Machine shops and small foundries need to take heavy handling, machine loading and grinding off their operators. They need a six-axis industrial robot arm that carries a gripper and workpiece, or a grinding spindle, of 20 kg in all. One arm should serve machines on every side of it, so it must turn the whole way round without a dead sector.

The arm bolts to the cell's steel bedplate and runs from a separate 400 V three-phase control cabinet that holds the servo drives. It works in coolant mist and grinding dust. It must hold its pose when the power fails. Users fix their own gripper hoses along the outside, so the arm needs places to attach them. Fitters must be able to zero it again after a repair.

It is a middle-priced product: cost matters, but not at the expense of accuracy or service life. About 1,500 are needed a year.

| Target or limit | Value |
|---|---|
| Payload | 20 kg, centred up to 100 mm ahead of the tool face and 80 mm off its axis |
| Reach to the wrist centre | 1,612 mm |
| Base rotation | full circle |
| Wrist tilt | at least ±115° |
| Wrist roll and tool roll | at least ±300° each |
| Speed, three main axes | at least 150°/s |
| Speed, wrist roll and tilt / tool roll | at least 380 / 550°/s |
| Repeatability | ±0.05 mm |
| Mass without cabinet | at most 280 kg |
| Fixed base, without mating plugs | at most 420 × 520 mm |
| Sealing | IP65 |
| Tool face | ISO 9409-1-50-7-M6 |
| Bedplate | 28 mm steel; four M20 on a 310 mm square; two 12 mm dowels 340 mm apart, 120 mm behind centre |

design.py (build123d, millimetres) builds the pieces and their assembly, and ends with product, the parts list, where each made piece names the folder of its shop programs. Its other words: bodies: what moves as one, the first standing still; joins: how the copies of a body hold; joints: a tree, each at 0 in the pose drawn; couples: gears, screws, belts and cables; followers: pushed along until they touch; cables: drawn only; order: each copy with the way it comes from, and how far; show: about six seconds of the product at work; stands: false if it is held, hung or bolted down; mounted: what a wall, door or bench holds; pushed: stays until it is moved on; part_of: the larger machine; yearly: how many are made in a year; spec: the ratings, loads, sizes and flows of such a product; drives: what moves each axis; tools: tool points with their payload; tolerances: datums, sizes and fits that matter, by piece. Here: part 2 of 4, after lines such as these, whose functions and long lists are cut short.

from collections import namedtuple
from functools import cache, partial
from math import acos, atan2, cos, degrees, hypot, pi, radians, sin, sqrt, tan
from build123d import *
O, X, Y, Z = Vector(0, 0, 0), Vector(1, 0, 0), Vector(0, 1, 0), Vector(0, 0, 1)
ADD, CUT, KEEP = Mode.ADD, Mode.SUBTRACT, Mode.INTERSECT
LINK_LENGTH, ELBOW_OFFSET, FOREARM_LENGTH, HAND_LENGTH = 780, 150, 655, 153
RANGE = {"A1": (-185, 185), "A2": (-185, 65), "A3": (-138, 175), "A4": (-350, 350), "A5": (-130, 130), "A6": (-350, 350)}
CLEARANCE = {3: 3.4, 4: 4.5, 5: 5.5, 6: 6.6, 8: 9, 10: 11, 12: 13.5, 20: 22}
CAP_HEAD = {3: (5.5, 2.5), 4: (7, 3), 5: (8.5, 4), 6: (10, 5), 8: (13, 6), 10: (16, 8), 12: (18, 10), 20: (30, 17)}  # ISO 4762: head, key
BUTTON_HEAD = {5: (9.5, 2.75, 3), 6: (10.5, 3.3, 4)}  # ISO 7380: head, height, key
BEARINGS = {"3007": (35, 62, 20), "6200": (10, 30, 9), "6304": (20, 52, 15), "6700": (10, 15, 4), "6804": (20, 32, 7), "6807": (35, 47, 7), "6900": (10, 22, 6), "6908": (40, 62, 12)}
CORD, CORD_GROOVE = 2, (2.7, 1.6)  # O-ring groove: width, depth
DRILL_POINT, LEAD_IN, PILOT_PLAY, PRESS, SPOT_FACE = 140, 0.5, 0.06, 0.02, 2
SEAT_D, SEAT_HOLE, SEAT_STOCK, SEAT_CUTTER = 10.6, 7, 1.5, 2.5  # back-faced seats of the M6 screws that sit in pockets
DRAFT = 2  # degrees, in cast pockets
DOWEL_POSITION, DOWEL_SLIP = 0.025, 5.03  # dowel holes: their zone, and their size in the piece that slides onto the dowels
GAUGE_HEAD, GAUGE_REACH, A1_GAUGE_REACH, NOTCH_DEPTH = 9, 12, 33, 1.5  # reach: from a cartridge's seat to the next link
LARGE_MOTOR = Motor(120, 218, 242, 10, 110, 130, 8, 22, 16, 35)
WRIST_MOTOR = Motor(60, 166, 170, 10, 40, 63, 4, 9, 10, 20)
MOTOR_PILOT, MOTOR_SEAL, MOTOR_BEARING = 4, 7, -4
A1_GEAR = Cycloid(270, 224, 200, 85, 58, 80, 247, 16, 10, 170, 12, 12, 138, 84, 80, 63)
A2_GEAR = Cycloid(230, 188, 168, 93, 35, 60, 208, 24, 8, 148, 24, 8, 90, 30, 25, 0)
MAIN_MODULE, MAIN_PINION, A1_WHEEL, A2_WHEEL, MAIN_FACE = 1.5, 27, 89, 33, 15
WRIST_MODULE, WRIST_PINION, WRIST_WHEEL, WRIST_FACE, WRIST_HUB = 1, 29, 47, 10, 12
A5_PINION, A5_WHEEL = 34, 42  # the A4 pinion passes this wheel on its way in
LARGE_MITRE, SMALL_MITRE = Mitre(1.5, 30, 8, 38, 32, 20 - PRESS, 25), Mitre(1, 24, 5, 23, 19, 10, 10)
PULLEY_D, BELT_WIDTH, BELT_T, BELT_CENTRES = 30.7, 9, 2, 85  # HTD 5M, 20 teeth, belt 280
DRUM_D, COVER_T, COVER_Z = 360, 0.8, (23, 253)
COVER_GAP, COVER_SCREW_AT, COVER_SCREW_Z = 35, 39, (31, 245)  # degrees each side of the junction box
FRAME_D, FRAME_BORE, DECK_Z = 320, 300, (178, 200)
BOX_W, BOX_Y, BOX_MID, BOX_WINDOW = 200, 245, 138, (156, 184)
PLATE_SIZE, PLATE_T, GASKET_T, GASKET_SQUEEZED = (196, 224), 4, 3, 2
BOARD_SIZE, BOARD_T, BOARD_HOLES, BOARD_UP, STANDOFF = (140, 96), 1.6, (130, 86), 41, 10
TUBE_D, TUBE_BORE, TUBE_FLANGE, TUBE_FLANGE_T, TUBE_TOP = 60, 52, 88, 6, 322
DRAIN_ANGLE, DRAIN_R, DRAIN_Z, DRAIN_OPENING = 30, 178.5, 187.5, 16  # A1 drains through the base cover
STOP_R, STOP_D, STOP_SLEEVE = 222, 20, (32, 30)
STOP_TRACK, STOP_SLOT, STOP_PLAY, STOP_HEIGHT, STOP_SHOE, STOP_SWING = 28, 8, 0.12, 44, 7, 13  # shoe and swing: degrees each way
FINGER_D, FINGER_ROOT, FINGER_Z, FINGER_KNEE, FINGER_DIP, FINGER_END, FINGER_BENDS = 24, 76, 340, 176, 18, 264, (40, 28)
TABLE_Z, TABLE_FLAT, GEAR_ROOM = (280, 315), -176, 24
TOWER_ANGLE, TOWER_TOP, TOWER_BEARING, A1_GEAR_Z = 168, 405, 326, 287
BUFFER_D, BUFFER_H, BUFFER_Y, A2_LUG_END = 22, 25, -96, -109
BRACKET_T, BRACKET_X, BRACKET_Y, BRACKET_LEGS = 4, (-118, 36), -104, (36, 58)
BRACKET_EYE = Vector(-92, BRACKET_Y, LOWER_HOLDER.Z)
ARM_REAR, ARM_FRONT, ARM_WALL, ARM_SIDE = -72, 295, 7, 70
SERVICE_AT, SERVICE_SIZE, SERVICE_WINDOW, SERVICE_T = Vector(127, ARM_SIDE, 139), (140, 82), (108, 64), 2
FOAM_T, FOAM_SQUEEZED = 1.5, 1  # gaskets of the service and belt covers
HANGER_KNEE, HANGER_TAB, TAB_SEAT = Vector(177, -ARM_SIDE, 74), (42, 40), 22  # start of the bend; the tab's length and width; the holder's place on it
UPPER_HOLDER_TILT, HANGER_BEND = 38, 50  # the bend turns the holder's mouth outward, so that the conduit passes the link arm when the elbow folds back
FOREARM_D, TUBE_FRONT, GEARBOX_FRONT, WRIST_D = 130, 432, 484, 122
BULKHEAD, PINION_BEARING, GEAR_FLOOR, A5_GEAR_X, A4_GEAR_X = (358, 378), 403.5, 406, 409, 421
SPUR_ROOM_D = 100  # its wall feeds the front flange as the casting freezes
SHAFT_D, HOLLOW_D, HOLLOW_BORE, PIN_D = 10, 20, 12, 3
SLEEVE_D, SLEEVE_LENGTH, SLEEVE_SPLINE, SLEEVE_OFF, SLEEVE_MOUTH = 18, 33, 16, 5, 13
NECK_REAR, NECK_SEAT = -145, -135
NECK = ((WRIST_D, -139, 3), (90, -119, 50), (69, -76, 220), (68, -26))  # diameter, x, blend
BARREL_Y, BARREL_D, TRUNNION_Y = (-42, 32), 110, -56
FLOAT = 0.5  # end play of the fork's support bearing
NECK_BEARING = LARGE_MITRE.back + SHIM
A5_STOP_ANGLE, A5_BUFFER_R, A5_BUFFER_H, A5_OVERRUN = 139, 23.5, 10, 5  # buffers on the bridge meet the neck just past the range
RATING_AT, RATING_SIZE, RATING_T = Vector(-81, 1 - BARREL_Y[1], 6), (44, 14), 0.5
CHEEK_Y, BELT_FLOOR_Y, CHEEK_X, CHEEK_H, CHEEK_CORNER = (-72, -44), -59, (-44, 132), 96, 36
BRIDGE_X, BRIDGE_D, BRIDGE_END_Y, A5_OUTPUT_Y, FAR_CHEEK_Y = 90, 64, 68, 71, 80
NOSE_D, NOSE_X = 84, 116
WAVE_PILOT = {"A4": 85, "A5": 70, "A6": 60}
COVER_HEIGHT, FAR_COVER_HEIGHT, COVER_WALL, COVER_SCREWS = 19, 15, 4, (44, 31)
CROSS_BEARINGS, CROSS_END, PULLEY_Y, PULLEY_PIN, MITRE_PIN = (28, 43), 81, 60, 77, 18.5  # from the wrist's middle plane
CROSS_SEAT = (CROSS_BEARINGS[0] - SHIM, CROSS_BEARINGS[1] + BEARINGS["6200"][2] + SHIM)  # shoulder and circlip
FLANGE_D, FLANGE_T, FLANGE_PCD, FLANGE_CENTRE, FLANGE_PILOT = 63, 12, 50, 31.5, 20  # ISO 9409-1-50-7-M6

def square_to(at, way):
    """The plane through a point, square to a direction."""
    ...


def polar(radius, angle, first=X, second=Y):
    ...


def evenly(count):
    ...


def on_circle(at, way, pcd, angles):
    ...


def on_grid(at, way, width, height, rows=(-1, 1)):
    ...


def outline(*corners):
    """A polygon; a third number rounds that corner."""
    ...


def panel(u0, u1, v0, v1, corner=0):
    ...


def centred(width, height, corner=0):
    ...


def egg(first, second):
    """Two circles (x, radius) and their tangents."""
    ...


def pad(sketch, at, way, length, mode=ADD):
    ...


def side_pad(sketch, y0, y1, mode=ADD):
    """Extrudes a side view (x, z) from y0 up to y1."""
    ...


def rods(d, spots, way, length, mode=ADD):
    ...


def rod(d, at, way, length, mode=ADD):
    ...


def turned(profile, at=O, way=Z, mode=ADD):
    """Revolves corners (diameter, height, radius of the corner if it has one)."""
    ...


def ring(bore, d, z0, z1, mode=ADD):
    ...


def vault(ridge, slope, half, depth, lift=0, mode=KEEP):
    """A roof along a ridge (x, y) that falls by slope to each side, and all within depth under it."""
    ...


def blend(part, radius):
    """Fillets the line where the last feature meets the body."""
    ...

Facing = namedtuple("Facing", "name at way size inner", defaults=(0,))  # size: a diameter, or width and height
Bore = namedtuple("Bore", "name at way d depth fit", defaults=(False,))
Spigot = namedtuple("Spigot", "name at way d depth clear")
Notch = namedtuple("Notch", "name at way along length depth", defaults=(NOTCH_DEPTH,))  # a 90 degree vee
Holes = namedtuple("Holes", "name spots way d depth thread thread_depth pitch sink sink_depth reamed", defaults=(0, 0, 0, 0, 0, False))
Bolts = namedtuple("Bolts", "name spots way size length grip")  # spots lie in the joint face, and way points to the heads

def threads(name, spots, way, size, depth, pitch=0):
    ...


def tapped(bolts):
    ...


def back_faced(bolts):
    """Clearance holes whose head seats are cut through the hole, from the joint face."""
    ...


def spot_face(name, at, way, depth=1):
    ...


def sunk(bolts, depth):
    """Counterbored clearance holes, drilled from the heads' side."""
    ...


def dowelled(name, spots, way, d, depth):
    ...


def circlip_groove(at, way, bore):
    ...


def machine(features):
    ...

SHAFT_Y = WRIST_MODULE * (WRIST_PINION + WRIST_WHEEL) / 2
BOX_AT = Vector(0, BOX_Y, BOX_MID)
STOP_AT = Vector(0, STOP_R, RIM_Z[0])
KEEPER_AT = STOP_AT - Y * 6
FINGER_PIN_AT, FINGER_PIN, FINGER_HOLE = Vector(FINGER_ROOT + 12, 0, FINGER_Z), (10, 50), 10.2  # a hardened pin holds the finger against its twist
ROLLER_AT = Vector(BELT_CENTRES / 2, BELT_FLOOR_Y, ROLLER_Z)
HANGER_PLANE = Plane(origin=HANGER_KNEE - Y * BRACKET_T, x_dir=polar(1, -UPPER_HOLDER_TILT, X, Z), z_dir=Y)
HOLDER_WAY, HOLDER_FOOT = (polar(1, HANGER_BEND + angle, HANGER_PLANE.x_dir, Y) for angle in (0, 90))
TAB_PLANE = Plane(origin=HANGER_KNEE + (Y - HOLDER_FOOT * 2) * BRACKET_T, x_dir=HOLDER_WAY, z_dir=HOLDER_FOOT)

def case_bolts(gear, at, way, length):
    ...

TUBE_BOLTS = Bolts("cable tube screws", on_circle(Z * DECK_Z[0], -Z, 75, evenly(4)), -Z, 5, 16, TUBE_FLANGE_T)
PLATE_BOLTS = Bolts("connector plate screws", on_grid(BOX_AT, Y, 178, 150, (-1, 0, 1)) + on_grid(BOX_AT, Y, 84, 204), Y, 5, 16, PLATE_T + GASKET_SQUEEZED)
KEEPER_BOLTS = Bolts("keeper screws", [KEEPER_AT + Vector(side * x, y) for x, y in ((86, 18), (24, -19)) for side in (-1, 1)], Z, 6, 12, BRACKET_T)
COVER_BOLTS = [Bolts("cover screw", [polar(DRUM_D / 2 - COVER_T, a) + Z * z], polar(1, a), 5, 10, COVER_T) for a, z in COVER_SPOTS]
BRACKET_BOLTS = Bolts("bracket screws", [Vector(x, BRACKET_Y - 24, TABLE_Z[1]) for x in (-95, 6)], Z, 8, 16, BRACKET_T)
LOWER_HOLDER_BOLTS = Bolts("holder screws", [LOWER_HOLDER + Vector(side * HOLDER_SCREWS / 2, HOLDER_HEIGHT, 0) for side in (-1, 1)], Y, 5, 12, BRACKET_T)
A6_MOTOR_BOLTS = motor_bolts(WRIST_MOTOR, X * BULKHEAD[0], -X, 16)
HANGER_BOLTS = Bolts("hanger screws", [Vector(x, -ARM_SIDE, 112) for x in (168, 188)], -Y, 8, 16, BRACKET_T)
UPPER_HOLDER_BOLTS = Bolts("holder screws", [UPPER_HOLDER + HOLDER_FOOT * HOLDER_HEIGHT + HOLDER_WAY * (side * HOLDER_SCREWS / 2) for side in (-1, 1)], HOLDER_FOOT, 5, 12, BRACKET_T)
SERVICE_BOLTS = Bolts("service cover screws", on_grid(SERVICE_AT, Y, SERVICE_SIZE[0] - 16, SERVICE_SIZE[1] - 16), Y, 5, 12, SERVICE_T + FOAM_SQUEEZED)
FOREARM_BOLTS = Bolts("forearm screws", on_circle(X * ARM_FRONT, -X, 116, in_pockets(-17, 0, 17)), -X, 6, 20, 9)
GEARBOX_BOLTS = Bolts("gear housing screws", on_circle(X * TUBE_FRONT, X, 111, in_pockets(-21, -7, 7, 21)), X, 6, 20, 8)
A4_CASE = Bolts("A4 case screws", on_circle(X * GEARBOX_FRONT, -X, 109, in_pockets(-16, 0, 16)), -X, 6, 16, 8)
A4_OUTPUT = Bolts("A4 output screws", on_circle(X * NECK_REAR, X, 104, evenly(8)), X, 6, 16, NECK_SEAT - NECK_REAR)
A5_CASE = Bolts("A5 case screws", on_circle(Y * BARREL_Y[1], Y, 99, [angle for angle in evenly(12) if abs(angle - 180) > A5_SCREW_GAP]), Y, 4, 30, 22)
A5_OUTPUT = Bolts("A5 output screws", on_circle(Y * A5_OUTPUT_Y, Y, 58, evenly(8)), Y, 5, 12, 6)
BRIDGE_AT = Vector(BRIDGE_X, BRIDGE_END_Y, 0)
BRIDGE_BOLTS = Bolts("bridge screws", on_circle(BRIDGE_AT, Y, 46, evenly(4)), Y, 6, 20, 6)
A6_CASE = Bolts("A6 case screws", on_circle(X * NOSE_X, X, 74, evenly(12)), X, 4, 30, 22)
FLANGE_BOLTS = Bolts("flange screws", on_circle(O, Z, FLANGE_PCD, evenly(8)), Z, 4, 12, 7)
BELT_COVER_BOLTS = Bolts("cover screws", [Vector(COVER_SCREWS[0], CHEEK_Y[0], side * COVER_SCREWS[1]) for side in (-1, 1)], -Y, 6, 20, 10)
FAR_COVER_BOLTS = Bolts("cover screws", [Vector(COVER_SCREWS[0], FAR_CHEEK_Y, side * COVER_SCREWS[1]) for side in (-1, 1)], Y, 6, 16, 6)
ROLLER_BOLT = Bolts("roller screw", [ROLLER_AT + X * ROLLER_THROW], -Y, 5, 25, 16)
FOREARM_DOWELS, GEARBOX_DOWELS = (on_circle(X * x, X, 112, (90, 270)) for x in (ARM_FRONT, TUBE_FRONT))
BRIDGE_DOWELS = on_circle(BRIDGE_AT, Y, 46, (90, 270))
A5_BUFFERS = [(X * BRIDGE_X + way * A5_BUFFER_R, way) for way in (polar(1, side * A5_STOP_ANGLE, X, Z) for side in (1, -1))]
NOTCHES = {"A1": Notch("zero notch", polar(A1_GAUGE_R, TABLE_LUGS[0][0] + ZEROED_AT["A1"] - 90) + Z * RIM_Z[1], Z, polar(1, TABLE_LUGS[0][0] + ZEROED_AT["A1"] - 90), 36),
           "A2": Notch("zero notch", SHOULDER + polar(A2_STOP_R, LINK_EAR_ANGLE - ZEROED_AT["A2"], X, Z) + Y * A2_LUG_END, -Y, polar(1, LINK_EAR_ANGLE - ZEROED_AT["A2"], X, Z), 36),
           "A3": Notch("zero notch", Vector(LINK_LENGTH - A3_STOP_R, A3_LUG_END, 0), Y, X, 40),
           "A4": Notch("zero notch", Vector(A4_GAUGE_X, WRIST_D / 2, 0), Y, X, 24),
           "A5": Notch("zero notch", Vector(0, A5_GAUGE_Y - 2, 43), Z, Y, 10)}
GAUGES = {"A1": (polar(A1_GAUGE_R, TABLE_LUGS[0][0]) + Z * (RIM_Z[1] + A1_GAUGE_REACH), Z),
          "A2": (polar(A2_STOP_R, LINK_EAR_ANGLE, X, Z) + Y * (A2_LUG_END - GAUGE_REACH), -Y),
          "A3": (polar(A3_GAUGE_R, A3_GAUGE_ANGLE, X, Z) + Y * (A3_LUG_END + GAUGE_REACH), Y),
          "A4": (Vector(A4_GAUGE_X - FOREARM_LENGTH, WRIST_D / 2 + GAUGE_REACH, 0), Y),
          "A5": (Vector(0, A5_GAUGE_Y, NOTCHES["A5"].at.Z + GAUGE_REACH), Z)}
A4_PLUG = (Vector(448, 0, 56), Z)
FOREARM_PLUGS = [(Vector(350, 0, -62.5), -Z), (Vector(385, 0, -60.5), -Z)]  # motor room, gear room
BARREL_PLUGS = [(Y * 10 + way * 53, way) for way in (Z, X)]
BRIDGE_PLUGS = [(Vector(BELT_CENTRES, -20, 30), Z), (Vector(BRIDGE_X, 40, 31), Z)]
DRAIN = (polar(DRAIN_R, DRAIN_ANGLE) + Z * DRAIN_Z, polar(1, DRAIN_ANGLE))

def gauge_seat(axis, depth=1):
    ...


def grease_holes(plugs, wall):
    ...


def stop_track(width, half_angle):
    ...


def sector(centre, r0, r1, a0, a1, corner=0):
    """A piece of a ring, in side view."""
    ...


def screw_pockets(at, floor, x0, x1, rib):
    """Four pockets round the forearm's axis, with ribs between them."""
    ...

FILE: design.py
@cache
def cast_forearm_tube():
    shafts = [Vector(BULKHEAD[1] - 1, side * SHAFT_Y, 0) for side in (-1, 1)]
    with BuildPart() as tube:
        turned([(0, ARM_FRONT), (FOREARM_D, ARM_FRONT), (FOREARM_D, 318, 200), (WRIST_D - 1, 398), (WRIST_D + 1, 402), (WRIST_D + 2, TUBE_FRONT), (0, TUBE_FRONT)], O, X)
        turned([(0, ARM_FRONT), (102, ARM_FRONT), (102, 316), (112, 324), (110, BULKHEAD[0], 4), (0, BULKHEAD[0])], O, X, CUT)
        turned([(0, BULKHEAD[1]), (SPUR_ROOM_D, BULKHEAD[1], 4), (SPUR_ROOM_D, 405), (96, 412), (96, TUBE_FRONT), (0, TUBE_FRONT)], O, X, CUT)
        rods(32, shafts, X, GEAR_FLOOR - BULKHEAD[1] + 1)  # bearing bosses
        rod(50, X * shafts[0].X, X, GEAR_FLOOR - BULKHEAD[1] + 1)
        for at, teeth in zip(shafts, (WRIST_PINION, A5_PINION)):
            rod(WRIST_MODULE * (teeth + 2) + 3, (GEAR_FLOOR, at.Y, 0), X, 30, CUT)
    return tube.part


FOREARM_TUBE = [
    Facing("rear flange", X * ARM_FRONT, -X, FOREARM_D + 4),
    Facing("A6 motor seat", X * BULKHEAD[0], -X, 84),
    Bore("A6 motor pilot", X * BULKHEAD[0], -X, WRIST_MOTOR.pilot, 34, True),
    tapped(FOREARM_BOLTS), tapped(A6_MOTOR_BOLTS), dowelled("dowels", FOREARM_DOWELS, -X, 5, 8),
    Facing("front flange", X * TUBE_FRONT, X, FOREARM_D),
    *[Bore("pinion bearing seat", Vector(GEAR_FLOOR, side * SHAFT_Y, 0), X, 22, GEAR_FLOOR - PINION_BEARING + 6, True) for side in (-1, 1)],
    *[circlip_groove(Vector(PINION_BEARING, side * SHAFT_Y, 0), X, 22) for side in (-1, 1)],
    Bore("hollow shaft bearing seat", X * GEAR_FLOOR, X, 32, 8, True),
    Bore("sleeve way", X * (GEAR_FLOOR - 8), X, 28, 12),
    Holes("shaft ways", [Vector(PINION_BEARING - 6, side * SHAFT_Y, 0) for side in (-1, 1)], X, 19, 44),
    *grease_holes(FOREARM_PLUGS, 13),
    tapped(GEARBOX_BOLTS), dowelled("dowels", GEARBOX_DOWELS, X, 5, 8)]


def make_forearm_tube():
    with BuildPart() as tube:
        add(cast_forearm_tube())
        machine(FOREARM_TUBE)
    return tube.part


@cache
def cast_gear_housing():
    rear, front = TUBE_FRONT + GEARBOX_BOLTS.grip, GEARBOX_FRONT - A4_CASE.grip
    with BuildPart() as housing:
        turned([(78, TUBE_FRONT), (WRIST_D + 2, TUBE_FRONT), (WRIST_D + 2, rear), (117, rear + 4), (117, front - 4), (WRIST_D, front), (WRIST_D, GEARBOX_FRONT), (78, GEARBOX_FRONT)], O, X)
        add(screw_pockets(O, 97, rear + SEAT_STOCK, front - SEAT_STOCK, 28), mode=CUT)
    return housing.part


GEAR_HOUSING = [
    Facing("front flange", X * GEARBOX_FRONT, X, FOREARM_D),
    Bore("A4 pilot", X * GEARBOX_FRONT, X, WAVE_PILOT["A4"], 34, True), *back_faced(A4_CASE),
    Facing("rear flange", X * TUBE_FRONT, -X, FOREARM_D),
    *back_faced(GEARBOX_BOLTS), dowelled("dowels", GEARBOX_DOWELS, -X, DOWEL_SLIP, 8), NOTCHES["A4"],
    spot_face("plug seat", *A4_PLUG, 7), threads("grease plug", [A4_PLUG[0]], Z, 10, 12, 1)._replace(depth=22)]


def make_gear_housing():
    with BuildPart() as housing:
        add(cast_gear_housing())
        machine(GEAR_HOUSING)
    return housing.part


@cache
def cast_wrist_body():
    near, far = BARREL_Y
    with BuildPart() as body:
        turned([(0, NECK_REAR), (WRIST_D, NECK_REAR), *NECK, (0, NECK[-1][1])], O, X)
        for side in (-1, 1):  # flats for the rating plate
            pad(outline((-122, side * 52), (-108, side * (far - 1), 12), (0, side * (far - 1)), (0, side * 52)), Z * -50, Z, 100, CUT)
        turned([(0, near), (84, near), (107, -6, 70), (BARREL_D, far), (0, far)], O, Y)
        rod(45, Y * near, -Y, near - TRUNNION_Y)
        x, y, _ = GAUGES["A4"][0]
        pad(outline((x - 10, y + 1), (x - 10, y - 7), (NECK_REAR + 2, y - 7), (NECK_REAR + 2, 44), (-122, 44), (-132, y + 1, 8)), Z * -10, Z, 20)  # ear of the gauge cartridge
        rods(12, [at + X * (A4_OUTPUT.grip + SEAT_STOCK) for at in A4_OUTPUT.spots], X, 30, CUT)
        for angle, y in ((75, -12), (-75, -12), (28, 6), (-28, 6)):
            way = polar(1, angle, X, Z)
            pad(centred(20, 22, 6), way * 38 + Y * y, way, 25, CUT)
        turned([(0, NECK_REAR), (64, NECK_REAR), (64, -132), (53, -114), (53, -60), (0, -60)], O, X, CUT)
    return body.part


WRIST_BODY = [
    Facing("A4 flange", X * NECK_REAR, -X, WRIST_D + 8),
    Bore("A4 pilot", X * NECK_REAR, -X, 70, 4, True),
    Bore("hollow shaft bearing seat", X * -60, -X, 52, 60 - NECK_BEARING, True),
    Bore("mitre gear way", X * -NECK_BEARING, -X, 48.5, 24),
    circlip_groove(X * -(NECK_BEARING + BEARINGS["6304"][2]), -X, 52),
    *back_faced(A4_OUTPUT),
    Facing("A5 flange", Y * BARREL_Y[1], Y, BARREL_D + 1),
    Bore("gear room", Y * BARREL_Y[1], Y, 60, BARREL_Y[1] + 25),
    Bore("A5 pilot", Y * BARREL_Y[1], Y, WAVE_PILOT["A5"], 4.5, True),
    tapped(A5_CASE),
    Facing("trunnion end", Y * TRUNNION_Y, -Y, 50),
    Spigot("trunnion", Y * TRUNNION_Y, -Y, 40, BEARINGS["6908"][2], 60),
    Bore("cross shaft seat", Y * TRUNNION_Y, -Y, 30, -TRUNNION_Y - CROSS_SEAT[0], True),
    Bore("mitre gear way", Y * -CROSS_SEAT[0], -Y, 26.5, 7),
    circlip_groove(Y * -CROSS_SEAT[1], -Y, 30),
    *gauge_seat("A4"), NOTCHES["A5"], *grease_holes(BARREL_PLUGS, 25)]


def make_wrist_body():
    with BuildPart() as body:
        add(cast_wrist_body())
        machine(WRIST_BODY)
    return body.part


def cheek_plan(wall=0):
    return panel(CHEEK_X[0] + wall, CHEEK_X[1] - wall, wall - CHEEK_H / 2, CHEEK_H / 2 - wall, CHEEK_CORNER - wall)


def far_cheek_plan(wall=0):
    return egg((0, BARREL_D / 2 - wall), (BRIDGE_X, BRIDGE_D / 2 - wall))


@cache
def cast_tilt_housing():
    with BuildPart() as fork:
        side_pad(cheek_plan(), *CHEEK_Y)
        fillet(fork.edges().group_by(Axis.Y)[-1], 4)
        rod(BRIDGE_D, BRIDGE_AT, -Y, BRIDGE_END_Y - CHEEK_Y[1] + 1)
        blend(fork, 4)
        turned([(0, 84), (NOSE_D - 26, 84), (NOSE_D, 96, 8), (NOSE_D, NOSE_X), (0, NOSE_X)], O, X)
        rod(NOSE_D + 2, X * NOSE_X, X, 10, CUT)
        for side in (-1, 1):  # room for the neck while the buffers give
            rod(NECK[2][0] + 1, O, polar(1, side * (180 - RANGE["A5"][1] - A5_OVERRUN), X, Z), 85, CUT)
        for at, way in A5_BUFFERS:
            turned([(0, 0), (BUFFER_D + 3, 0, 1), (BUFFER_D + 7, A5_BUFFER_H), (0, A5_BUFFER_H)], at, way, CUT)
        _, y, z = GAUGES["A5"][0]
        pad(outline((y + 6.5, z + 1), (y - 14, z + 1, 4), (y - 19, z - 14), (y - 5.5, z - 14), (y - 5.5, z - 8), (y + 6.5, z - 8)), X * -10, X, 20)  # ear of the gauge cartridge
        extrude(square_to(Y * CHEEK_Y[0], Y) * cheek_plan(6), BELT_FLOOR_Y - CHEEK_Y[0], taper=DRAFT, mode=CUT)  # belt room
        for at in BELT_COVER_BOLTS.spots:
            pad(centred(14, 20, 6), at + Z * (4.5 if at.Z > 0 else -4.5), Y, 14)
    return fork.part


TILT_HOUSING = [
    Facing("cover seat", Vector(sum(CHEEK_X) / 2, CHEEK_Y[0], 0), -Y, (CHEEK_X[1] - CHEEK_X[0], CHEEK_H)),
    Facing("pulley room", Vector(BELT_CENTRES, BELT_FLOOR_Y, 0), -Y, 44),
    Bore("cross shaft seat", Vector(BELT_CENTRES, BELT_FLOOR_Y, 0), -Y, 30, -BELT_FLOOR_Y - CROSS_SEAT[0], True),
    Bore("mitre gear way", Vector(BELT_CENTRES, -CROSS_SEAT[0], 0), -Y, 26.5, 22),
    circlip_groove(Vector(BELT_CENTRES, -CROSS_SEAT[1], 0), -Y, 30),
    Facing("roller seat", ROLLER_AT, -Y, 24), tapped(ROLLER_BOLT), tapped(BELT_COVER_BOLTS),
    Facing("bridge end", BRIDGE_AT, Y, BRIDGE_D + 4),
    Bore("grease room", BRIDGE_AT, Y, 30, BRIDGE_END_Y - 5),
    Bore("support bearing seat", Y * CHEEK_Y[1], Y, 62, BEARINGS["6908"][2] + FLOAT, True),
    Bore("pulley way", Y * (TRUNNION_Y - FLOAT), Y, 56, 7),
    tapped(BRIDGE_BOLTS), dowelled("dowels", BRIDGE_DOWELS, Y, 5, 8),
    Facing("A6 flange", X * NOSE_X, X, NOSE_D + 1),
    Bore("A6 pilot", X * NOSE_X, X, WAVE_PILOT["A6"], 14, True),
    Bore("gear room", X * (NOSE_X - 14), X, 31, 14),
    *[threads("buffer stud", [at], way, 6, 12) for at, way in A5_BUFFERS],
    tapped(A6_CASE), *gauge_seat("A5"), *grease_holes(BRIDGE_PLUGS, 20)]


def make_tilt_housing():
    with BuildPart() as fork:
        add(cast_tilt_housing())
        machine(TILT_HOUSING)
    return fork.part


@cache
def cast_tilt_cheek():
    with BuildPart() as cheek:
        extrude(square_to(Y * FAR_CHEEK_Y, -Y) * far_cheek_plan(), FAR_CHEEK_Y - BRIDGE_END_Y, taper=2)
    return cheek.part


FAR_CHEEK_SPAN = (BRIDGE_X + (BARREL_D + BRIDGE_D) / 2, BARREL_D)
FAR_CHEEK_MID = X * (FAR_CHEEK_SPAN[0] - BARREL_D) / 2
TILT_CHEEK = [
    Facing("inner face", FAR_CHEEK_MID + Y * BRIDGE_END_Y, -Y, FAR_CHEEK_SPAN),
    Bore("A5 output seat", Y * BRIDGE_END_Y, -Y, 74, A5_OUTPUT_Y - BRIDGE_END_Y, True),
    dowelled("dowels", BRIDGE_DOWELS, -Y, DOWEL_SLIP, 8),
    Facing("cover seat", FAR_CHEEK_MID + Y * FAR_CHEEK_Y, Y, FAR_CHEEK_SPAN),
    sunk(A5_OUTPUT, 3), sunk(BRIDGE_BOLTS, 6), threads("cover screws", FAR_COVER_BOLTS.spots, Y, FAR_COVER_BOLTS.size, FAR_CHEEK_Y - BRIDGE_END_Y + 3)]


def make_tilt_cheek():
    with BuildPart() as cheek:
        add(cast_tilt_cheek())
        machine(TILT_CHEEK)
    return cheek.part


def dome(plan, height, wall=0):
    """A ridged lid on y = 0 that rises toward -y."""
    ridge = [(-70, 3 - height), (COVER_SCREWS[0], -height), (160, 3 - height)]
    with BuildPart() as lid:
        extrude(square_to(O, -Y) * plan(wall), height + 1, taper=4)
        vault(ridge, 0.14, 60, 40, wall)
        fillet(max(lid.faces().filter_by(GeomType.BSPLINE), key=lambda face: face.area).edges(), height / 3 - 0.75 * wall)
    return lid.part


def cover_bolts(bolts):
    """The same screws in the cover's own frame."""
    return bolts._replace(spots=[Vector(at.X, 0, at.Z) for at in bolts.spots], way=-Y)


def cover_hollow(plan, height, bolts):
    with BuildPart() as hollow:
        add(dome(plan, height, COVER_WALL))
        for at in cover_bolts(bolts).spots:
            pad(centred(18, 30, 8), at + Z * (6 if at.Z > 0 else -6), -Y, height, CUT)
    return hollow.part


def cast_cover(plan, height, bolts):
    with BuildPart() as cover:
        add(dome(plan, height))
        add(cover_hollow(plan, height, bolts), mode=CUT)
    return cover.part


@cache
def cast_belt_cover():
    return cast_cover(cheek_plan, COVER_HEIGHT, BELT_COVER_BOLTS)


@cache
def cast_gear_cover():
    return cast_cover(far_cheek_plan, FAR_COVER_HEIGHT, FAR_COVER_BOLTS)


BELT_COVER = [Facing("rim", X * sum(CHEEK_X) / 2, Y, (CHEEK_X[1] - CHEEK_X[0], CHEEK_H)), sunk(cover_bolts(BELT_COVER_BOLTS), 8)]
GEAR_COVER = [Facing("rim", FAR_CHEEK_MID, Y, FAR_CHEEK_SPAN), sunk(cover_bolts(FAR_COVER_BOLTS), 8)]


def make_belt_cover():
    with BuildPart() as cover:
        add(cast_belt_cover())
        machine(BELT_COVER)
    return cover.part


def make_gear_cover():
    with BuildPart() as cover:
        add(cast_gear_cover())
        machine(GEAR_COVER)
    return cover.part


# A blank lists its steps from z = 0 upward: (diameter, z at which the step ends).
Blank = namedtuple("Blank", "outside inside", defaults=((),))
BACKLASH, MITRE_BACKLASH = 0.03, 0.03  # taken off each gear's teeth
KEY_W, KEY_UP, KEY_LENGTH = 8, 3.2, 12
SMALL_KEY, SMALL_KEY_UP, SMALL_KEY_SEAT, SMALL_KEY_LENGTH = 4, 1.8, 2.5, 8  # DIN 6885
SPLINE_DEPTH, SPLINE_PLAY = 0.12, 0.02


def spline_root(motor):
    return round(motor.spline * (1 - SPLINE_DEPTH), 1)


A1_SHAFT_LENGTH = TOWER_TOP - 7 - A1_GEAR_Z
A1_COLLAR = TOWER_BEARING - A1_GEAR_Z
A1_CLIP = A1_COLLAR + BEARINGS["3007"][2]
SLEEVE_END = SLEEVE_OFF + SLEEVE_LENGTH
SHAFT_START = SLEEVE_OFF + SLEEVE_SPLINE + 1
HOLLOW_REAR = A5_GEAR_X - WRIST_HUB
HOLLOW_LENGTH = FOREARM_LENGTH - LARGE_MITRE.front - HOLLOW_REAR
HOLLOW_CLIP = HOLLOW_LENGTH + LARGE_MITRE.front - NECK_BEARING - BEARINGS["6304"][2]
INNER_LENGTH = FOREARM_LENGTH - SMALL_MITRE.front - BULKHEAD[0] - SHAFT_START
CONNECTING_LENGTH = A4_GEAR_X + WRIST_FACE - ARM_REAR - SHAFT_START

CONNECTING_COLLAR = PINION_BEARING - BEARINGS["6900"][2] - ARM_REAR - SHAFT_START
SLEEVE_PIN, PINION_PIN, MITRE_KEY = SLEEVE_END - 8, WRIST_FACE + WRIST_HUB / 2, 33.5
PINION_LENGTH, A5_TEETH_FROM, A5_WHEEL_LENGTH = A4_GEAR_X + WRIST_FACE - PINION_BEARING, A5_GEAR_X - PINION_BEARING, 12
A5_WHEEL_END = A5_GEAR_X + WRIST_FACE - HOLLOW_REAR
A4_STUB_D = 34
RING_GROOVE = (19.3, 0.7)  # for a spiral retaining ring 20
A1_GROOVE = (33, 1.6)  # for a circlip DIN 471 35

A1_PINION_BLANK = Blank(((MAIN_MODULE * (MAIN_PINION + 2), MAIN_FACE), (34, A1_COLLAR - 5), (41, A1_COLLAR), (35 + PRESS / 2, A1_SHAFT_LENGTH)), ((0, A1_SHAFT_LENGTH - 38), (spline_root(LARGE_MOTOR), A1_SHAFT_LENGTH)))
A1_WHEEL_BLANK = Blank(((MAIN_MODULE * (A1_WHEEL + 2), MAIN_FACE),), ((A1_GEAR.stub - 2 * PRESS, MAIN_FACE),))
A2_PINION_BLANK = Blank(((MAIN_MODULE * (MAIN_PINION + 2), MAIN_FACE), (32, LARGE_MOTOR.shaft - 7)), ((spline_root(LARGE_MOTOR), LARGE_MOTOR.shaft - 7),))
A2_WHEEL_BLANK = Blank(((MAIN_MODULE * (A2_WHEEL + 2), MAIN_FACE), (40, 28)), ((A2_GEAR.stub - PRESS, 28),))
A4_PINION_BLANK = Blank(((WRIST_MODULE * (WRIST_PINION + 2), WRIST_FACE), (20, WRIST_FACE + WRIST_HUB), (13.5, PINION_LENGTH)), ((SHAFT_D, PINION_LENGTH),))
A4_WHEEL_BLANK = Blank(((WRIST_MODULE * (WRIST_WHEEL + 2), WRIST_FACE), (44, WRIST_FACE + WRIST_HUB)), ((A4_STUB_D - 1.5 * PRESS, WRIST_FACE + WRIST_HUB),))
A5_PINION_BLANK = Blank(((13.5, A5_TEETH_FROM), (WRIST_MODULE * (A5_PINION + 2), A5_TEETH_FROM + WRIST_FACE), (20, PINION_LENGTH)), ((SHAFT_D, PINION_LENGTH),))
A5_WHEEL_BLANK = Blank(((WRIST_MODULE * (A5_WHEEL + 2), WRIST_FACE), (30, A5_WHEEL_LENGTH)), ((HOLLOW_D - PRESS, A5_WHEEL_LENGTH),))
SLEEVE_BLANK = Blank(((SLEEVE_D, SLEEVE_LENGTH),), ((spline_root(WRIST_MOTOR), SLEEVE_SPLINE), (SHAFT_D, SLEEVE_LENGTH)))
CONNECTING_BLANK = Blank(((SHAFT_D, SLEEVE_END - SHAFT_START + 2), (14, CONNECTING_COLLAR), (SHAFT_D, CONNECTING_LENGTH)))  # whirls above 7900 rpm, and runs at 5800
INNER_BLANK = Blank(((SHAFT_D, INNER_LENGTH),))
HOLLOW_BLANK = Blank(((HOLLOW_D, HOLLOW_LENGTH),), ((15 - PRESS / 2, 4), (HOLLOW_BORE, HOLLOW_LENGTH - 4), (15, HOLLOW_LENGTH)))  # the shrunk mitre gear closes the front seat by 0.01
CROSS_BLANK = Blank(tuple((d, y - SMALL_MITRE.front) for d, y in ((SHAFT_D, CROSS_BEARINGS[0] + BEARINGS["6200"][2]), (14, CROSS_BEARINGS[1]), (SHAFT_D, CROSS_END))))
TUBE_BLANK = Blank(((TUBE_FLANGE, TUBE_FLANGE_T), (TUBE_D - PILOT_PLAY, TUBE_TOP - DECK_Z[0] + TUBE_FLANGE_T)), ((TUBE_BORE, TUBE_TOP - DECK_Z[0] + TUBE_FLANGE_T),))
FLANGE_BLANK = Blank(((FLANGE_D, FLANGE_T),), ((FLANGE_PILOT, FLANGE_T - 6), (FLANGE_CENTRE, FLANGE_T)))
GAUGE_BLANK, GAUGE_POCKET = Blank(((12, GAUGE_HEAD), (6.5, GAUGE_HEAD + 2), (8, GAUGE_HEAD + 7)), ((3, GAUGE_HEAD + 7),)), (6.5, 7)
FEELER_D, FEELER_PROUD, FEELER_LIFT, FEELER_POINT = 2.97, 3.5, 1, (0.6, 2)
CLIP_GROOVE, CLIP_T = (2.3, 0.65), 0.6  # DIN 6799
SPRING_D, SPRING_WIRE, SPRING_FREE, SPRING_FITTED = 5, 0.4, 8, 6
FEELER_GROOVES = (FEELER_PROUD + GAUGE_POCKET[1] - SPRING_FITTED - CLIP_T, FEELER_PROUD + GAUGE_BLANK.outside[-1][1] + CLIP_T - CLIP_GROOVE[1])


def stepped(steps, inward):
    """Corners of a row of steps, with a lead-in on each outer edge."""
    corners, z0 = [], 0
    for k, (d, z1) in enumerate(steps):
        lead = [d and (j not in range(len(steps)) or (steps[j][0] - d) * inward > 0) for j in (k - 1, k + 1)]
        corners += [(d + 2 * LEAD_IN * inward, z0), (d, z0 + LEAD_IN)] if lead[0] else [(d, z0)]
        corners += [(d, z1 - LEAD_IN), (d + 2 * LEAD_IN * inward, z1)] if lead[1] else [(d, z1)]
        z0 = z1
    return corners


def turn_blank(blank):
    inside = stepped(blank.inside or ((0, blank.outside[-1][1]),), 1)
    turned(stepped(blank.outside, -1) + inside[::-1])


def flank(module, teeth, backlash=BACKLASH):
    """Radii and half angles of a 20 degree involute tooth, from root to tip."""
    pitch = module * teeth / 2
    base, root, tip = pitch * cos(radians(20)), pitch - 1.25 * module, pitch + module
    involute = lambda r: tan(acos(base / r)) - acos(base / r)
    half = lambda r: degrees((pi * module / 2 - backlash) / (2 * pitch) + involute(pitch) - involute(max(r, base)))
    return [(r, half(r)) for r in (root, pitch - 0.2 * module, tip)]


def cut_teeth(module, teeth, face, start=0):
    side = flank(module, teeth)
    with BuildSketch(Plane.XY.offset(start)) as gap:
        with BuildLine():
            first = ThreePointArc(*[polar(r, a) for r, a in side])
            second = ThreePointArc(*[polar(r, 360 / teeth - a) for r, a in side])
            Line(first @ 0, second @ 0)
            Polyline(first @ 1, (first @ 1) * 1.05, (second @ 1) * 1.05, second @ 1)
        make_face()
    cutter = extrude(gap.sketch, face, dir=Z, mode=Mode.PRIVATE)
    with PolarLocations(0, teeth):
        add(cutter, mode=CUT)


def spline_corners(motor, play=0):
    """A DIN 5480 spline, with straight flanks"""
    tip, root, step = (motor.spline - play) / 2, (spline_root(motor) - play) / 2 - 0.02, 360 / motor.teeth
    return [tuple(polar(r, (k + share) * step))[:2] for k in range(motor.teeth) for r, share in ((root, -0.36), (tip, -0.14), (tip, 0.14), (root, 0.36))]


def cross_holes(*heights):
    rods(PIN_D, [(0, -30, z) for z in heights], Y, 60, CUT)


def small_key_seat(d, z):
    pad(key_outline(), (d / 2 - SMALL_KEY_SEAT, 0, z), X, SMALL_KEY, CUT)


def key_outline():
    with BuildSketch() as sketch:
        SlotOverall(SMALL_KEY_LENGTH, SMALL_KEY, rotation=90)
    return sketch.sketch


def keyway(bore, length, width=KEY_W, up=KEY_UP):
    pad(panel(0, bore / 2 + up, -width / 2, width / 2), O, Z, length, CUT)


def make_a1_pinion_shaft():
    with BuildPart() as shaft:
        turn_blank(A1_PINION_BLANK)
        ring(A1_GROOVE[0], 40, A1_CLIP, A1_CLIP + A1_GROOVE[1], CUT)
        cut_teeth(MAIN_MODULE, MAIN_PINION, MAIN_FACE)
        pad(outline(*spline_corners(LARGE_MOTOR)), Z * (A1_SHAFT_LENGTH - 30), Z, 30, CUT)
    return shaft.part


def make_a2_pinion():
    with BuildPart() as pinion:
        turn_blank(A2_PINION_BLANK)
        cut_teeth(MAIN_MODULE, MAIN_PINION, MAIN_FACE)
        pad(outline(*spline_corners(LARGE_MOTOR)), O, Z, LARGE_MOTOR.shaft, CUT)
    return pinion.part


def keyed_wheel(blank, teeth):
    with BuildPart() as wheel:
        turn_blank(blank)
        cut_teeth(MAIN_MODULE, teeth, MAIN_FACE)
        keyway(*blank.inside[0])
    return wheel.part


def make_a1_wheel():
    return keyed_wheel(A1_WHEEL_BLANK, A1_WHEEL)


def make_a2_wheel():
    return keyed_wheel(A2_WHEEL_BLANK, A2_WHEEL)


def make_a4_pinion():
    with BuildPart() as pinion:
        turn_blank(A4_PINION_BLANK)
        cut_teeth(WRIST_MODULE, WRIST_PINION, WRIST_FACE)
        cross_holes(PINION_PIN)
    return pinion.part


def make_a4_wheel():
    with BuildPart() as wheel:
        turn_blank(A4_WHEEL_BLANK)
        cut_teeth(WRIST_MODULE, WRIST_WHEEL, WRIST_FACE)
        keyway(*A4_WHEEL_BLANK.inside[0], SMALL_KEY, SMALL_KEY_UP)
    return wheel.part


def make_a5_pinion():
    with BuildPart() as pinion:
        turn_blank(A5_PINION_BLANK)
        cut_teeth(WRIST_MODULE, A5_PINION, WRIST_FACE, A5_TEETH_FROM)
        cross_holes(A5_TEETH_FROM + PINION_PIN)
    return pinion.part


def make_a5_wheel():
    with BuildPart() as wheel:
        turn_blank(A5_WHEEL_BLANK)
        cut_teeth(WRIST_MODULE, A5_WHEEL, WRIST_FACE)
        keyway(*A5_WHEEL_BLANK.inside[0], SMALL_KEY, SMALL_KEY_UP)
    return wheel.part


def make_coupling_sleeve():
    with BuildPart() as sleeve:
        turn_blank(SLEEVE_BLANK)
        pad(outline(*spline_corners(WRIST_MOTOR)), O, Z, SLEEVE_SPLINE, CUT)
        turned([(0, 0), (SLEEVE_MOUTH, 0), (0, SLEEVE_MOUTH / 2)], mode=CUT)  # leads the motor's spline in
        cross_holes(SLEEVE_PIN - SLEEVE_OFF)
    return sleeve.part


CONNECTING_PINS = (SLEEVE_PIN - SHAFT_START, CONNECTING_LENGTH - PINION_PIN, CONNECTING_LENGTH - WRIST_HUB / 2)  # one shaft serves both pinions
INNER_PINS = (SLEEVE_PIN - SHAFT_START, INNER_LENGTH + SMALL_MITRE.front - MITRE_PIN)
CROSS_PINS = (MITRE_PIN - SMALL_MITRE.front, PULLEY_PIN - SMALL_MITRE.front)
HOLLOW_KEYS = (A5_WHEEL_END - A5_WHEEL_LENGTH / 2, HOLLOW_LENGTH + LARGE_MITRE.front - MITRE_KEY)
HOLLOW_GROOVES = (A5_WHEEL_END - A5_WHEEL_LENGTH - RING_GROOVE[1], A5_WHEEL_END, HOLLOW_CLIP - RING_GROOVE[1])


def pinned_shaft(blank, pins):
    with BuildPart() as shaft:
        turn_blank(blank)
        cross_holes(*pins)
    return shaft.part


def make_connecting_shaft():
    return pinned_shaft(CONNECTING_BLANK, CONNECTING_PINS)


def make_inner_shaft():
    return pinned_shaft(INNER_BLANK, INNER_PINS)


def make_cross_shaft():
    return pinned_shaft(CROSS_BLANK, CROSS_PINS)


def make_hollow_shaft():
    with BuildPart() as shaft:
        turn_blank(HOLLOW_BLANK)
        for z in HOLLOW_GROOVES:
            ring(RING_GROOVE[0], HOLLOW_D + 2, z, z + RING_GROOVE[1], CUT)
        for z in HOLLOW_KEYS:
            small_key_seat(HOLLOW_D, z)
    return shaft.part


def plain(blank):
    with BuildPart() as piece:
        turn_blank(blank)
    return piece.part


def make_cable_tube():
    with BuildPart() as tube:
        turn_blank(TUBE_BLANK)
        rods(CLEARANCE[TUBE_BOLTS.size], [(at.X, at.Y, 0) for at in TUBE_BOLTS.spots], Z, TUBE_FLANGE_T, CUT)
    return tube.part


def make_trailing_stop():
    """The finger drags it to the end of its track, so that A1 turns more than once round."""
    with BuildPart() as stop:
        pad(stop_track(STOP_TRACK - STOP_PLAY, STOP_SHOE), O, Z, STOP_SLOT - 2 * STOP_PLAY)
        rod(STOP_D, O, Z, STOP_HEIGHT)
        chamfer(stop.edges().sort_by(Axis.Z)[-1], LEAD_IN)
    return stop.part


def make_gauge_cartridge():
    with BuildPart() as cartridge:
        turn_blank(GAUGE_BLANK)
        rod(GAUGE_POCKET[0], O, Z, GAUGE_POCKET[1], CUT)
    return cartridge.part


def feeler_length(reach):
    return FEELER_PROUD + GAUGE_HEAD + reach - FEELER_LIFT


def feeler(reach):
    length, (tip, taper) = feeler_length(reach), FEELER_POINT
    with BuildPart() as pin:
        turned([(0, 0), (FEELER_D, 0), (FEELER_D, length - taper), (tip, length), (0, length)])
        for z in FEELER_GROOVES:
            ring(CLIP_GROOVE[0], FEELER_D + 1, z, z + CLIP_GROOVE[1], CUT)
    return pin.part


def make_feeler_pin():
    return feeler(GAUGE_REACH)


def make_long_feeler_pin():
    return feeler(A1_GAUGE_REACH)


def make_feeler_spring():
    """Keeps the feeler pin lifted off the next link until the probe presses it."""
    with BuildPart() as spring:
        ring(SPRING_D - 2 * SPRING_WIRE, SPRING_D, 0, SPRING_FITTED)
    return spring.part


FLANGE_HOLES = on_circle(Z * FLANGE_T, Z, FLANGE_PCD, range(90, 450, 45))
TOOL_FLANGE = [Holes("tool threads", FLANGE_HOLES[1:], Z, 5, FLANGE_T + 3, 6, FLANGE_T + 2, 1), dowelled("tool dowel", FLANGE_HOLES[:1], Z, 6, 8), sunk(FLANGE_BOLTS, 5),
               Notch("zero mark", Vector(0, FLANGE_D / 2, FLANGE_T / 2), Y, Z, FLANGE_T + 8, 0.5)]


def make_tool_flange():
    with BuildPart() as flange:
        turn_blank(FLANGE_BLANK)
        machine(TOOL_FLANGE)
    return flange.part


FINGER_DROP = (STOP_R - FINGER_KNEE) * tan(radians(FINGER_DIP))


def make_stop_finger():
    knee, heel = Vector(FINGER_KNEE, 0, FINGER_Z), Vector(STOP_R, 0, FINGER_Z - FINGER_DROP)
    with BuildPart() as finger:
        with BuildLine() as path:
            FilletPolyline((FINGER_ROOT, 0, FINGER_Z), knee, (knee + heel) / 2, radius=FINGER_BENDS[0])
            FilletPolyline((knee + heel) / 2, heel, (STOP_R, 0, FINGER_END), radius=FINGER_BENDS[1])
        with BuildSketch(square_to(Vector(FINGER_ROOT, 0, FINGER_Z), X)):
            Circle(FINGER_D / 2)
        sweep(path=path.line)
        rod(FINGER_HOLE, FINGER_PIN_AT - Y * FINGER_D, Y, 2 * FINGER_D, CUT)
    return finger.part


# ---------------------------------------------------------------- Sheet pieces
def pierce(bolts, depth=10):
    rods(CLEARANCE[bolts.size], [at - bolts.way * 2 for at in bolts.spots], bolts.way, depth, CUT)


def make_base_cover():
    with BuildPart() as cover:
        pad(sector(O, DRUM_D / 2 - COVER_T, DRUM_D / 2, 90 + COVER_GAP, 450 - COVER_GAP), Z * COVER_Z[0], Z, COVER_Z[1] - COVER_Z[0])
        for bolts in COVER_BOLTS:
            pierce(bolts)
        rod(DRAIN_OPENING, *DRAIN, 5, CUT)
    return cover.part


PLATE_IN, PLATE_OUT = BOX_AT + Y * GASKET_SQUEEZED, BOX_AT + Y * (GASKET_SQUEEZED + PLATE_T)
POWER_SOCKET, DATA_SOCKET, EARTH_STUD = (PLATE_OUT + Vector(x, 0, z) for x, z in ((-20, -48), (56, -28), (56, -70)))
POWER_HOLES, POWER_CUT_OUT = (103, 32), (86, 35)  # size 16B bulkhead housing
POWER_BOLTS = Bolts("socket screws", on_grid(POWER_SOCKET, Y, *POWER_HOLES), Y, 4, 8, 4)
BOARD_AT = PLATE_IN + Vector(0, -STANDOFF, BOARD_UP)
BOARD_SPOTS = [Vector(i * BOARD_HOLES[0] / 2, j * BOARD_HOLES[1] / 2) for i in (-1, 0, 1) for j in (-1, 1)]
BOARD_BOLTS = Bolts("board screws", [BOARD_AT + Vector(at.X, 0, at.Y) for at in BOARD_SPOTS], -Y, 3, 6, BOARD_T)
HEADERS = [Vector(22 * (k - 2.5), -35, BOARD_T) for k in range(6)]
DATA_HEADER = Vector(58, 30, BOARD_T)
STANDOFF_D = 4.2


def make_connector_plate():
    with BuildPart() as plate:
        pad(centred(*PLATE_SIZE, 8), PLATE_IN, Y, PLATE_T)
        pierce(PLATE_BOLTS)
        pad(centred(*POWER_CUT_OUT, 3), POWER_SOCKET, -Y, PLATE_T, CUT)
        rods(POWER_BOLTS.size, POWER_BOLTS.spots, -Y, PLATE_T, CUT)
        rod(20, DATA_SOCKET, -Y, PLATE_T, CUT)
        rod(8, EARTH_STUD, -Y, PLATE_T, CUT)
        rods(STANDOFF_D, BOARD_BOLTS.spots, Y, 20, CUT)
    return plate.part


def make_plate_gasket():
    with BuildPart() as gasket:
        pad(centred(*PLATE_SIZE, 8), BOX_AT, Y, GASKET_T)
        pad(centred(*BOX_WINDOW, 12), BOX_AT, Y, GASKET_T, CUT)
        pierce(PLATE_BOLTS)
    return gasket.part


def make_resolver_board():
    with BuildPart() as board:
        pad(centred(*BOARD_SIZE), O, Z, BOARD_T)
        rods(3.2, BOARD_SPOTS, Z, BOARD_T, CUT)
    return board.part


def make_stop_keeper():
    with BuildPart() as keeper:
        pad(centred(BOX_W - 6, 56, 6), KEEPER_AT, Z, BRACKET_T)
        pad(stop_track(STOP_D + 1, STOP_SWING), STOP_AT, Z, BRACKET_T, CUT)
        pierce(KEEPER_BOLTS)
    return keeper.part


def make_conduit_bracket():
    y, z, t = BRACKET_Y, TABLE_Z[1], BRACKET_T
    foot, leg = BRACKET_LEGS
    with BuildPart() as bracket:
        pad(outline((y - foot, z), (y, z, 2 * t), (y, z + leg), (y - t, z + leg), (y - t, z + t, t), (y - foot, z + t)), X * BRACKET_X[0], X, BRACKET_X[1] - BRACKET_X[0])
        pierce(BRACKET_BOLTS)
        pierce(LOWER_HOLDER_BOLTS)
        rod(GROMMET_HOLE, BRACKET_EYE, -Y, t, CUT)
    return bracket.part


def make_conduit_hanger():
    t, (length, width), across = BRACKET_T, HANGER_TAB, HANGER_PLANE.y_dir
    low, high = (HANGER_KNEE + across * (side * width / 2) for side in (1, -1))
    tab = outline((0, -width / 2), (length, -width / 2, 5), (length, width / 2, 5), (0, width / 2))
    with BuildPart() as hanger:
        side_pad(outline((155, 124, 5), (155, 99, 5), (low.X, low.Z), (high.X, high.Z), (202, 124, 5)), -ARM_SIDE - t, -ARM_SIDE)
        revolve(hanger.faces().sort_by(Axis(O, HANGER_PLANE.x_dir))[-1], Axis(HANGER_KNEE + Y * t, -across), HANGER_BEND)
        extrude(TAB_PLANE * tab, t, dir=HOLDER_FOOT)
        pierce(HANGER_BOLTS)
        pierce(UPPER_HOLDER_BOLTS)
    return hanger.part


GROMMET_AT, GROMMET_HOLE, GROMMET_NOSE, GROMMET_SQUEEZE = SERVICE_AT + Vector(-30, FOAM_SQUEEZED, -12), 34, 16, 3


def make_service_cover():
    with BuildPart() as cover:
        pad(centred(*SERVICE_SIZE, 8), SERVICE_AT + Y * FOAM_SQUEEZED, Y, SERVICE_T)
        pierce(SERVICE_BOLTS)
        rod(GROMMET_HOLE, GROMMET_AT, Y, SERVICE_T, CUT)
    return cover.part


def make_service_gasket():
    with BuildPart() as gasket:
        pad(centred(*SERVICE_SIZE, 8), SERVICE_AT, Y, FOAM_T)
        pad(centred(*SERVICE_WINDOW, 10), SERVICE_AT, Y, FOAM_T, CUT)
        pierce(SERVICE_BOLTS)
    return gasket.part


def belt_window():
    """Corners of the opening in the belt cover's gasket, which passes inside the two screws."""
    (x, z), edge = COVER_SCREWS, CHEEK_H / 2 - 6
    upper = [(CHEEK_X[1] - 6, edge, CHEEK_CORNER - 6), (x + 7, edge, 2), (x + 7, z - 6, 5), (x - 7, z - 6, 5), (x - 7, edge, 2), (CHEEK_X[0] + 6, edge, CHEEK_CORNER - 6)]
    return upper + [(u, -v, corner) for u, v, corner in upper[::-1]]


def make_cover_gasket():
    with BuildPart() as gasket:
        pad(cheek_plan(), Y * CHEEK_Y[0], -Y, FOAM_T)
        pad(outline(*belt_window()), Y * CHEEK_Y[0], -Y, FOAM_T, CUT)
        pierce(BELT_COVER_BOLTS)
    return gasket.part


def make_rating_plate():
    with BuildPart() as plate:
        pad(centred(*RATING_SIZE, 2), RATING_AT, -Y, RATING_T)
    return plate.part


# ---------------------------------------------------------------- Bought parts
def hexagon(across_flats):
    return outline(*[tuple(polar(across_flats / sqrt(3), a))[:2] for a in evenly(6)])


@cache
def cap_screw(size, length):
    head, key = CAP_HEAD[size]
    with BuildPart() as screw:
        turned([(0, -length), (size, -length), (size, 0), (head, 0), (head, 0.9 * size), (head - 0.2 * size, size), (0, size)])
        pad(hexagon(key), Z * size, -Z, 0.55 * size, CUT)
    return screw.part


@cache
def button_screw(size, length):
    head, height, key = BUTTON_HEAD[size]
    with BuildPart() as screw:
        turned([(0, -length), (size, -length), (size, 0), (head, 0), (head, 0.5), (0.65 * head, height, 2), (0, height)])
        pad(hexagon(key), Z * height, -Z, 2, CUT)
    return screw.part


def socket_plug(d, length, head=0, height=0):
    """A screw plug, with or without a flange."""
    with BuildPart() as plug:
        rod(d, O, -Z, length)
        if head:
            rod(head, O, Z, height)
        pad(hexagon(d / 2), Z * height, -Z, 0.4 * d, CUT)
    return plug.part


def revolved(*profile):
    with BuildPart() as part:
        turned(profile)
    return part.part


def bush(bore, d, z0, z1):
    return revolved((bore, z0), (d, z0), (d, z1), (bore, z1))


def lip_seal(shaft, d, width):
    """DIN 3760 radial shaft seal."""
    wall = (d - shaft) / 4
    return revolved((shaft + wall, 0), (d, 0), (d, width), (d - wall, width), (d - wall, wall / 2), (shaft + 1.6 * wall, wall / 2), (shaft + 1.3 * wall, 0.85 * width), (shaft, 0.75 * width), (shaft, 0.6 * width))


def bearing_rings(bore, d, width):
    """Inner ring, and outer ring with the balls and seals."""
    track = bore + 0.32 * (d - bore)
    race = lambda rim: [(rim, 0), (rim, 0.3 * width), (rim - 0.9, 0.4 * width), (rim - 0.9, 0.6 * width), (rim, 0.7 * width), (rim, width)]
    balls = [(track + 0.6, 0), (track + 0.6, 0.3 * width), *race(track + 0.06)[1:-1], (track + 0.6, 0.7 * width), (track + 0.6, width)]
    return revolved(*race(track), (bore, width), (bore, 0)), revolved(*balls, (d, width), (d, 0))


def circlip(bore, d, thickness):
    with BuildPart() as clip:
        ring(bore, d, 0, thickness)
        pad(panel(0, d, -d / 12, d / 12), O, Z, thickness, CUT)
    return clip.part


def parallel_key(length):
    with BuildPart() as key:
        pad(panel(-4, 3, -KEY_W / 2, KEY_W / 2), O, Z, length)
    return key.part


def small_key():
    with BuildPart() as key:
        pad(key_outline(), X * -SMALL_KEY_SEAT, X, SMALL_KEY)
    return key.part


def key_seat(d, z, length):
    pad(panel(d / 2 - 4, d, -KEY_W / 2, KEY_W / 2), Z * z, Z, length, CUT)


# Servo motors: the flange lies on z = 0 and the shaft points up. Resolver and brake are at the far end.
SOCKET_D, LARGE_SOCKET_D, SOCKET_LENGTH, PLUG_LENGTH = 17, 23, 10, 46  # M17 and M23 round connectors
CAP_D, SOCKET_RISE = 54, {LARGE_MOTOR: 28, WRIST_MOTOR: 40}


def sockets(motor, style):
    """Place, direction and thread of the power and the resolver socket."""
    half, back = motor.frame / 2, -motor.body + 16
    place = {"angled": lambda y: (Vector(half + SOCKET_RISE[motor], y, back + 12), Z), "radial": lambda y: (Vector(half + 6, y, back), X), "axial": lambda y: (Vector(0, y * 0.8, -motor.length), -Z)}[style]
    return [(*place(-16), LARGE_SOCKET_D if motor is LARGE_MOTOR else SOCKET_D), (*place(16), SOCKET_D)]


def motor_rooms(motor):
    """Bore of the housing, the bearings' bore, size and width, and where the stator ends."""
    journal = motor.spline + 3
    return motor.frame - 14, journal, 2 * journal, round(journal * 0.6), -round(motor.body * 0.6)


def motor_housing(motor, style):
    bore, journal, race, width, stator_end = motor_rooms(motor)
    half, corner = motor.frame / 2, motor.frame / 8
    relief = motor.pcd / sqrt(8) - CAP_HEAD[motor.screw][0] / 2 - 1
    with BuildPart() as housing:
        pad(centred(motor.frame, motor.frame, corner * 0.6), O, -Z, motor.body)
        for angle in range(0, 360, 90):  # flutes for the flange screws
            pad(Rot(0, 0, angle) * outline((relief, relief, motor.screw * 0.8), (half + 4, relief - 2), (half + 4, half + 4), (relief - 2, half + 4)), -Z * motor.flange, -Z, motor.length, CUT)
        for z in (stator_end + 10, 6 - motor.body):  # joints of the end shields
            pad(centred(motor.frame + 2, motor.frame + 2) - centred(motor.frame - 1.6, motor.frame - 1.6), Z * z, Z, 1, CUT)
        turned([(0, -motor.length), (CAP_D, -motor.length, 3), (CAP_D, -motor.body), (0, -motor.body)])
        turned([(0, 0), (motor.pilot - PILOT_PLAY, 0), (motor.pilot - PILOT_PLAY, 0.8), (motor.pilot - 2.4, 0.8), (motor.pilot - 2.4, 2.8), (motor.pilot - PILOT_PLAY, 2.8), (motor.pilot - PILOT_PLAY, MOTOR_PILOT), (0, MOTOR_PILOT)])
        for at, way, d in sockets(motor, style):
            if style != "axial":
                pad(centred(d + 7, d + 7, 4), (half - 8, at.Y, 16 - motor.body), X, 12 if style == "angled" else 14)
            if style == "angled":
                turned([(0, half + 2), (d + 2, half + 2), (d + 2, at.X + d / 2 + 2.5, 8), (0, at.X + d / 2 + 2.5)], Vector(0, at.Y, at.Z - 12), X)
                rod(d + 1, at, -Z, 11)
            rod(d, at, way, SOCKET_LENGTH)
            rod(d - 4, at + way * 2, way, SOCKET_LENGTH, CUT)
        turned([(0, MOTOR_PILOT), (journal + 10, MOTOR_PILOT), (journal + 10, MOTOR_BEARING), (race, MOTOR_BEARING), (race, MOTOR_BEARING - width), (bore, MOTOR_BEARING - width),
                (bore, stator_end), (race, stator_end), (race, stator_end - width), (bore, stator_end - width), (bore, 5 - motor.body), (0, 5 - motor.body)], mode=CUT)
        rods(CLEARANCE[motor.screw], on_circle(O, Z, motor.pcd, evenly(4)), -Z, motor.flange, CUT)
    return housing.part


def motor_stator(motor):
    bore, _, _, width, end = motor_rooms(motor)
    gap, top, coil = 0.56 * bore + 1, MOTOR_BEARING - width - 2, 12
    with BuildPart() as stator:
        turned([(gap + 4, top, 2), (bore - 5, top, 2), (bore - 5, top - coil), (bore, top - coil), (bore, end + coil), (bore - 5, end + coil), (bore - 5, end + 2, 2), (gap + 4, end + 2, 2), (gap + 4, end + coil), (gap, end + coil), (gap, top - coil), (gap + 4, top - coil)])
    return stator.part


def motor_rotor(motor):
    bore, journal, _, width, end = motor_rooms(motor)
    with BuildPart() as rotor:
        rod(journal, Z * (8 - motor.body), Z, motor.body - 8 + (7 if motor is LARGE_MOTOR else MOTOR_PILOT))
        rod(0.56 * bore, Z * (end + 12), Z, MOTOR_BEARING - end - width - 26)  # magnets
        rod(0.7 * bore, Z * (end - width - 9), Z, 3)  # brake disc
        rod(journal + 8, Z * (9 - motor.body), Z, 6)  # resolver rotor
        pad(outline(*spline_corners(motor, SPLINE_PLAY)), O, Z, motor.shaft)
        turned([(motor.spline - 2, motor.shaft), (motor.spline + 2, motor.shaft - 2), (motor.spline + 2, motor.shaft)], mode=CUT)
        if motor is LARGE_MOTOR:
            rod(6, Z * motor.shaft, -Z, 18, CUT)
    return rotor.part


def motor_brake(motor):
    bore, journal, _, width, end = motor_rooms(motor)
    z, hub, rim = end - width - 2, journal + 6, 0.7 * bore + 2
    return revolved((hub, z), (bore, z), (bore, z - 24), (hub, z - 24), (hub, z - 7.2), (rim, z - 7.2), (rim, z - 3.8), (hub, z - 3.8))


def motor_resolver(motor):
    bore, journal, *_ = motor_rooms(motor)
    z = 5 - motor.body
    return revolved((journal + 9, z + 4), (journal + 18, z + 4), (journal + 18, z), (journal + 30, z), (journal + 30, z + 10), (journal + 9, z + 10))


def o_ring(bore, cord):
    with BuildPart() as seal:
        Torus((bore + cord) / 2, cord / 2)
    return seal.part


def round_plug(d):
    # Its contacts and key aren't drawn
    return revolved((d, 1), (d + 5, 1), (d + 5, 16), (d + 2, 17), (d + 2, 34), (d + 4, 35), (d + 4, 42), (d - 3, PLUG_LENGTH), (0, PLUG_LENGTH), (0, SOCKET_LENGTH), (d, SOCKET_LENGTH))


# Cycloidal reducers: the carrier's face lies on z = 0 and the input is on top. Lobes and teeth are left plain
def cycloid_rooms(gear):
    """Bore and size of the main bearings, their two heights, the discs' heights and thickness."""
    thick = (gear.length - 60) / 2
    return gear.carrier - 14, gear.carrier + 8, (21, gear.length - 26), (32, 33 + thick), thick


def crank_spots(gear):
    return on_circle(O, Z, gear.cranks, (0, 120, 240))


def cycloid_case(gear):
    _, race, (front, rear), _, _ = cycloid_rooms(gear)
    top, body = gear.length, gear.body - PILOT_PLAY
    with BuildPart() as case:
        turned([(race, 6), (body - 3, 6), (body, 7.5), (body, gear.flange_from), (gear.flange - 2, gear.flange_from), (gear.flange, gear.flange_from + 1), (gear.flange, gear.flange_to - 1.5), (gear.flange - 3, gear.flange_to),
                (body, gear.flange_to), (body, top - 1), (body - 2, top), (gear.stub + 6.1, top), (gear.stub + 6.1, top - 4), (race, top - 4), (race, rear), (race - 4, rear), (race - 4, front + 10), (race, front + 10)])
        ring(gear.body - 2 * CORD_GROOVE[1], gear.body + 2, *[gear.flange_to + CORD + side * CORD_GROOVE[0] / 2 for side in (-1, 1)], CUT)
        rods(4, on_circle(Z * (front + 10.5), Z, race - 4, evenly(24)), Z, rear - front - 11)  # ring pins
        rods(CLEARANCE[gear.case_screw], case_bolts(gear, O, Z, 0).spots, Z, top, CUT)
    return case.part
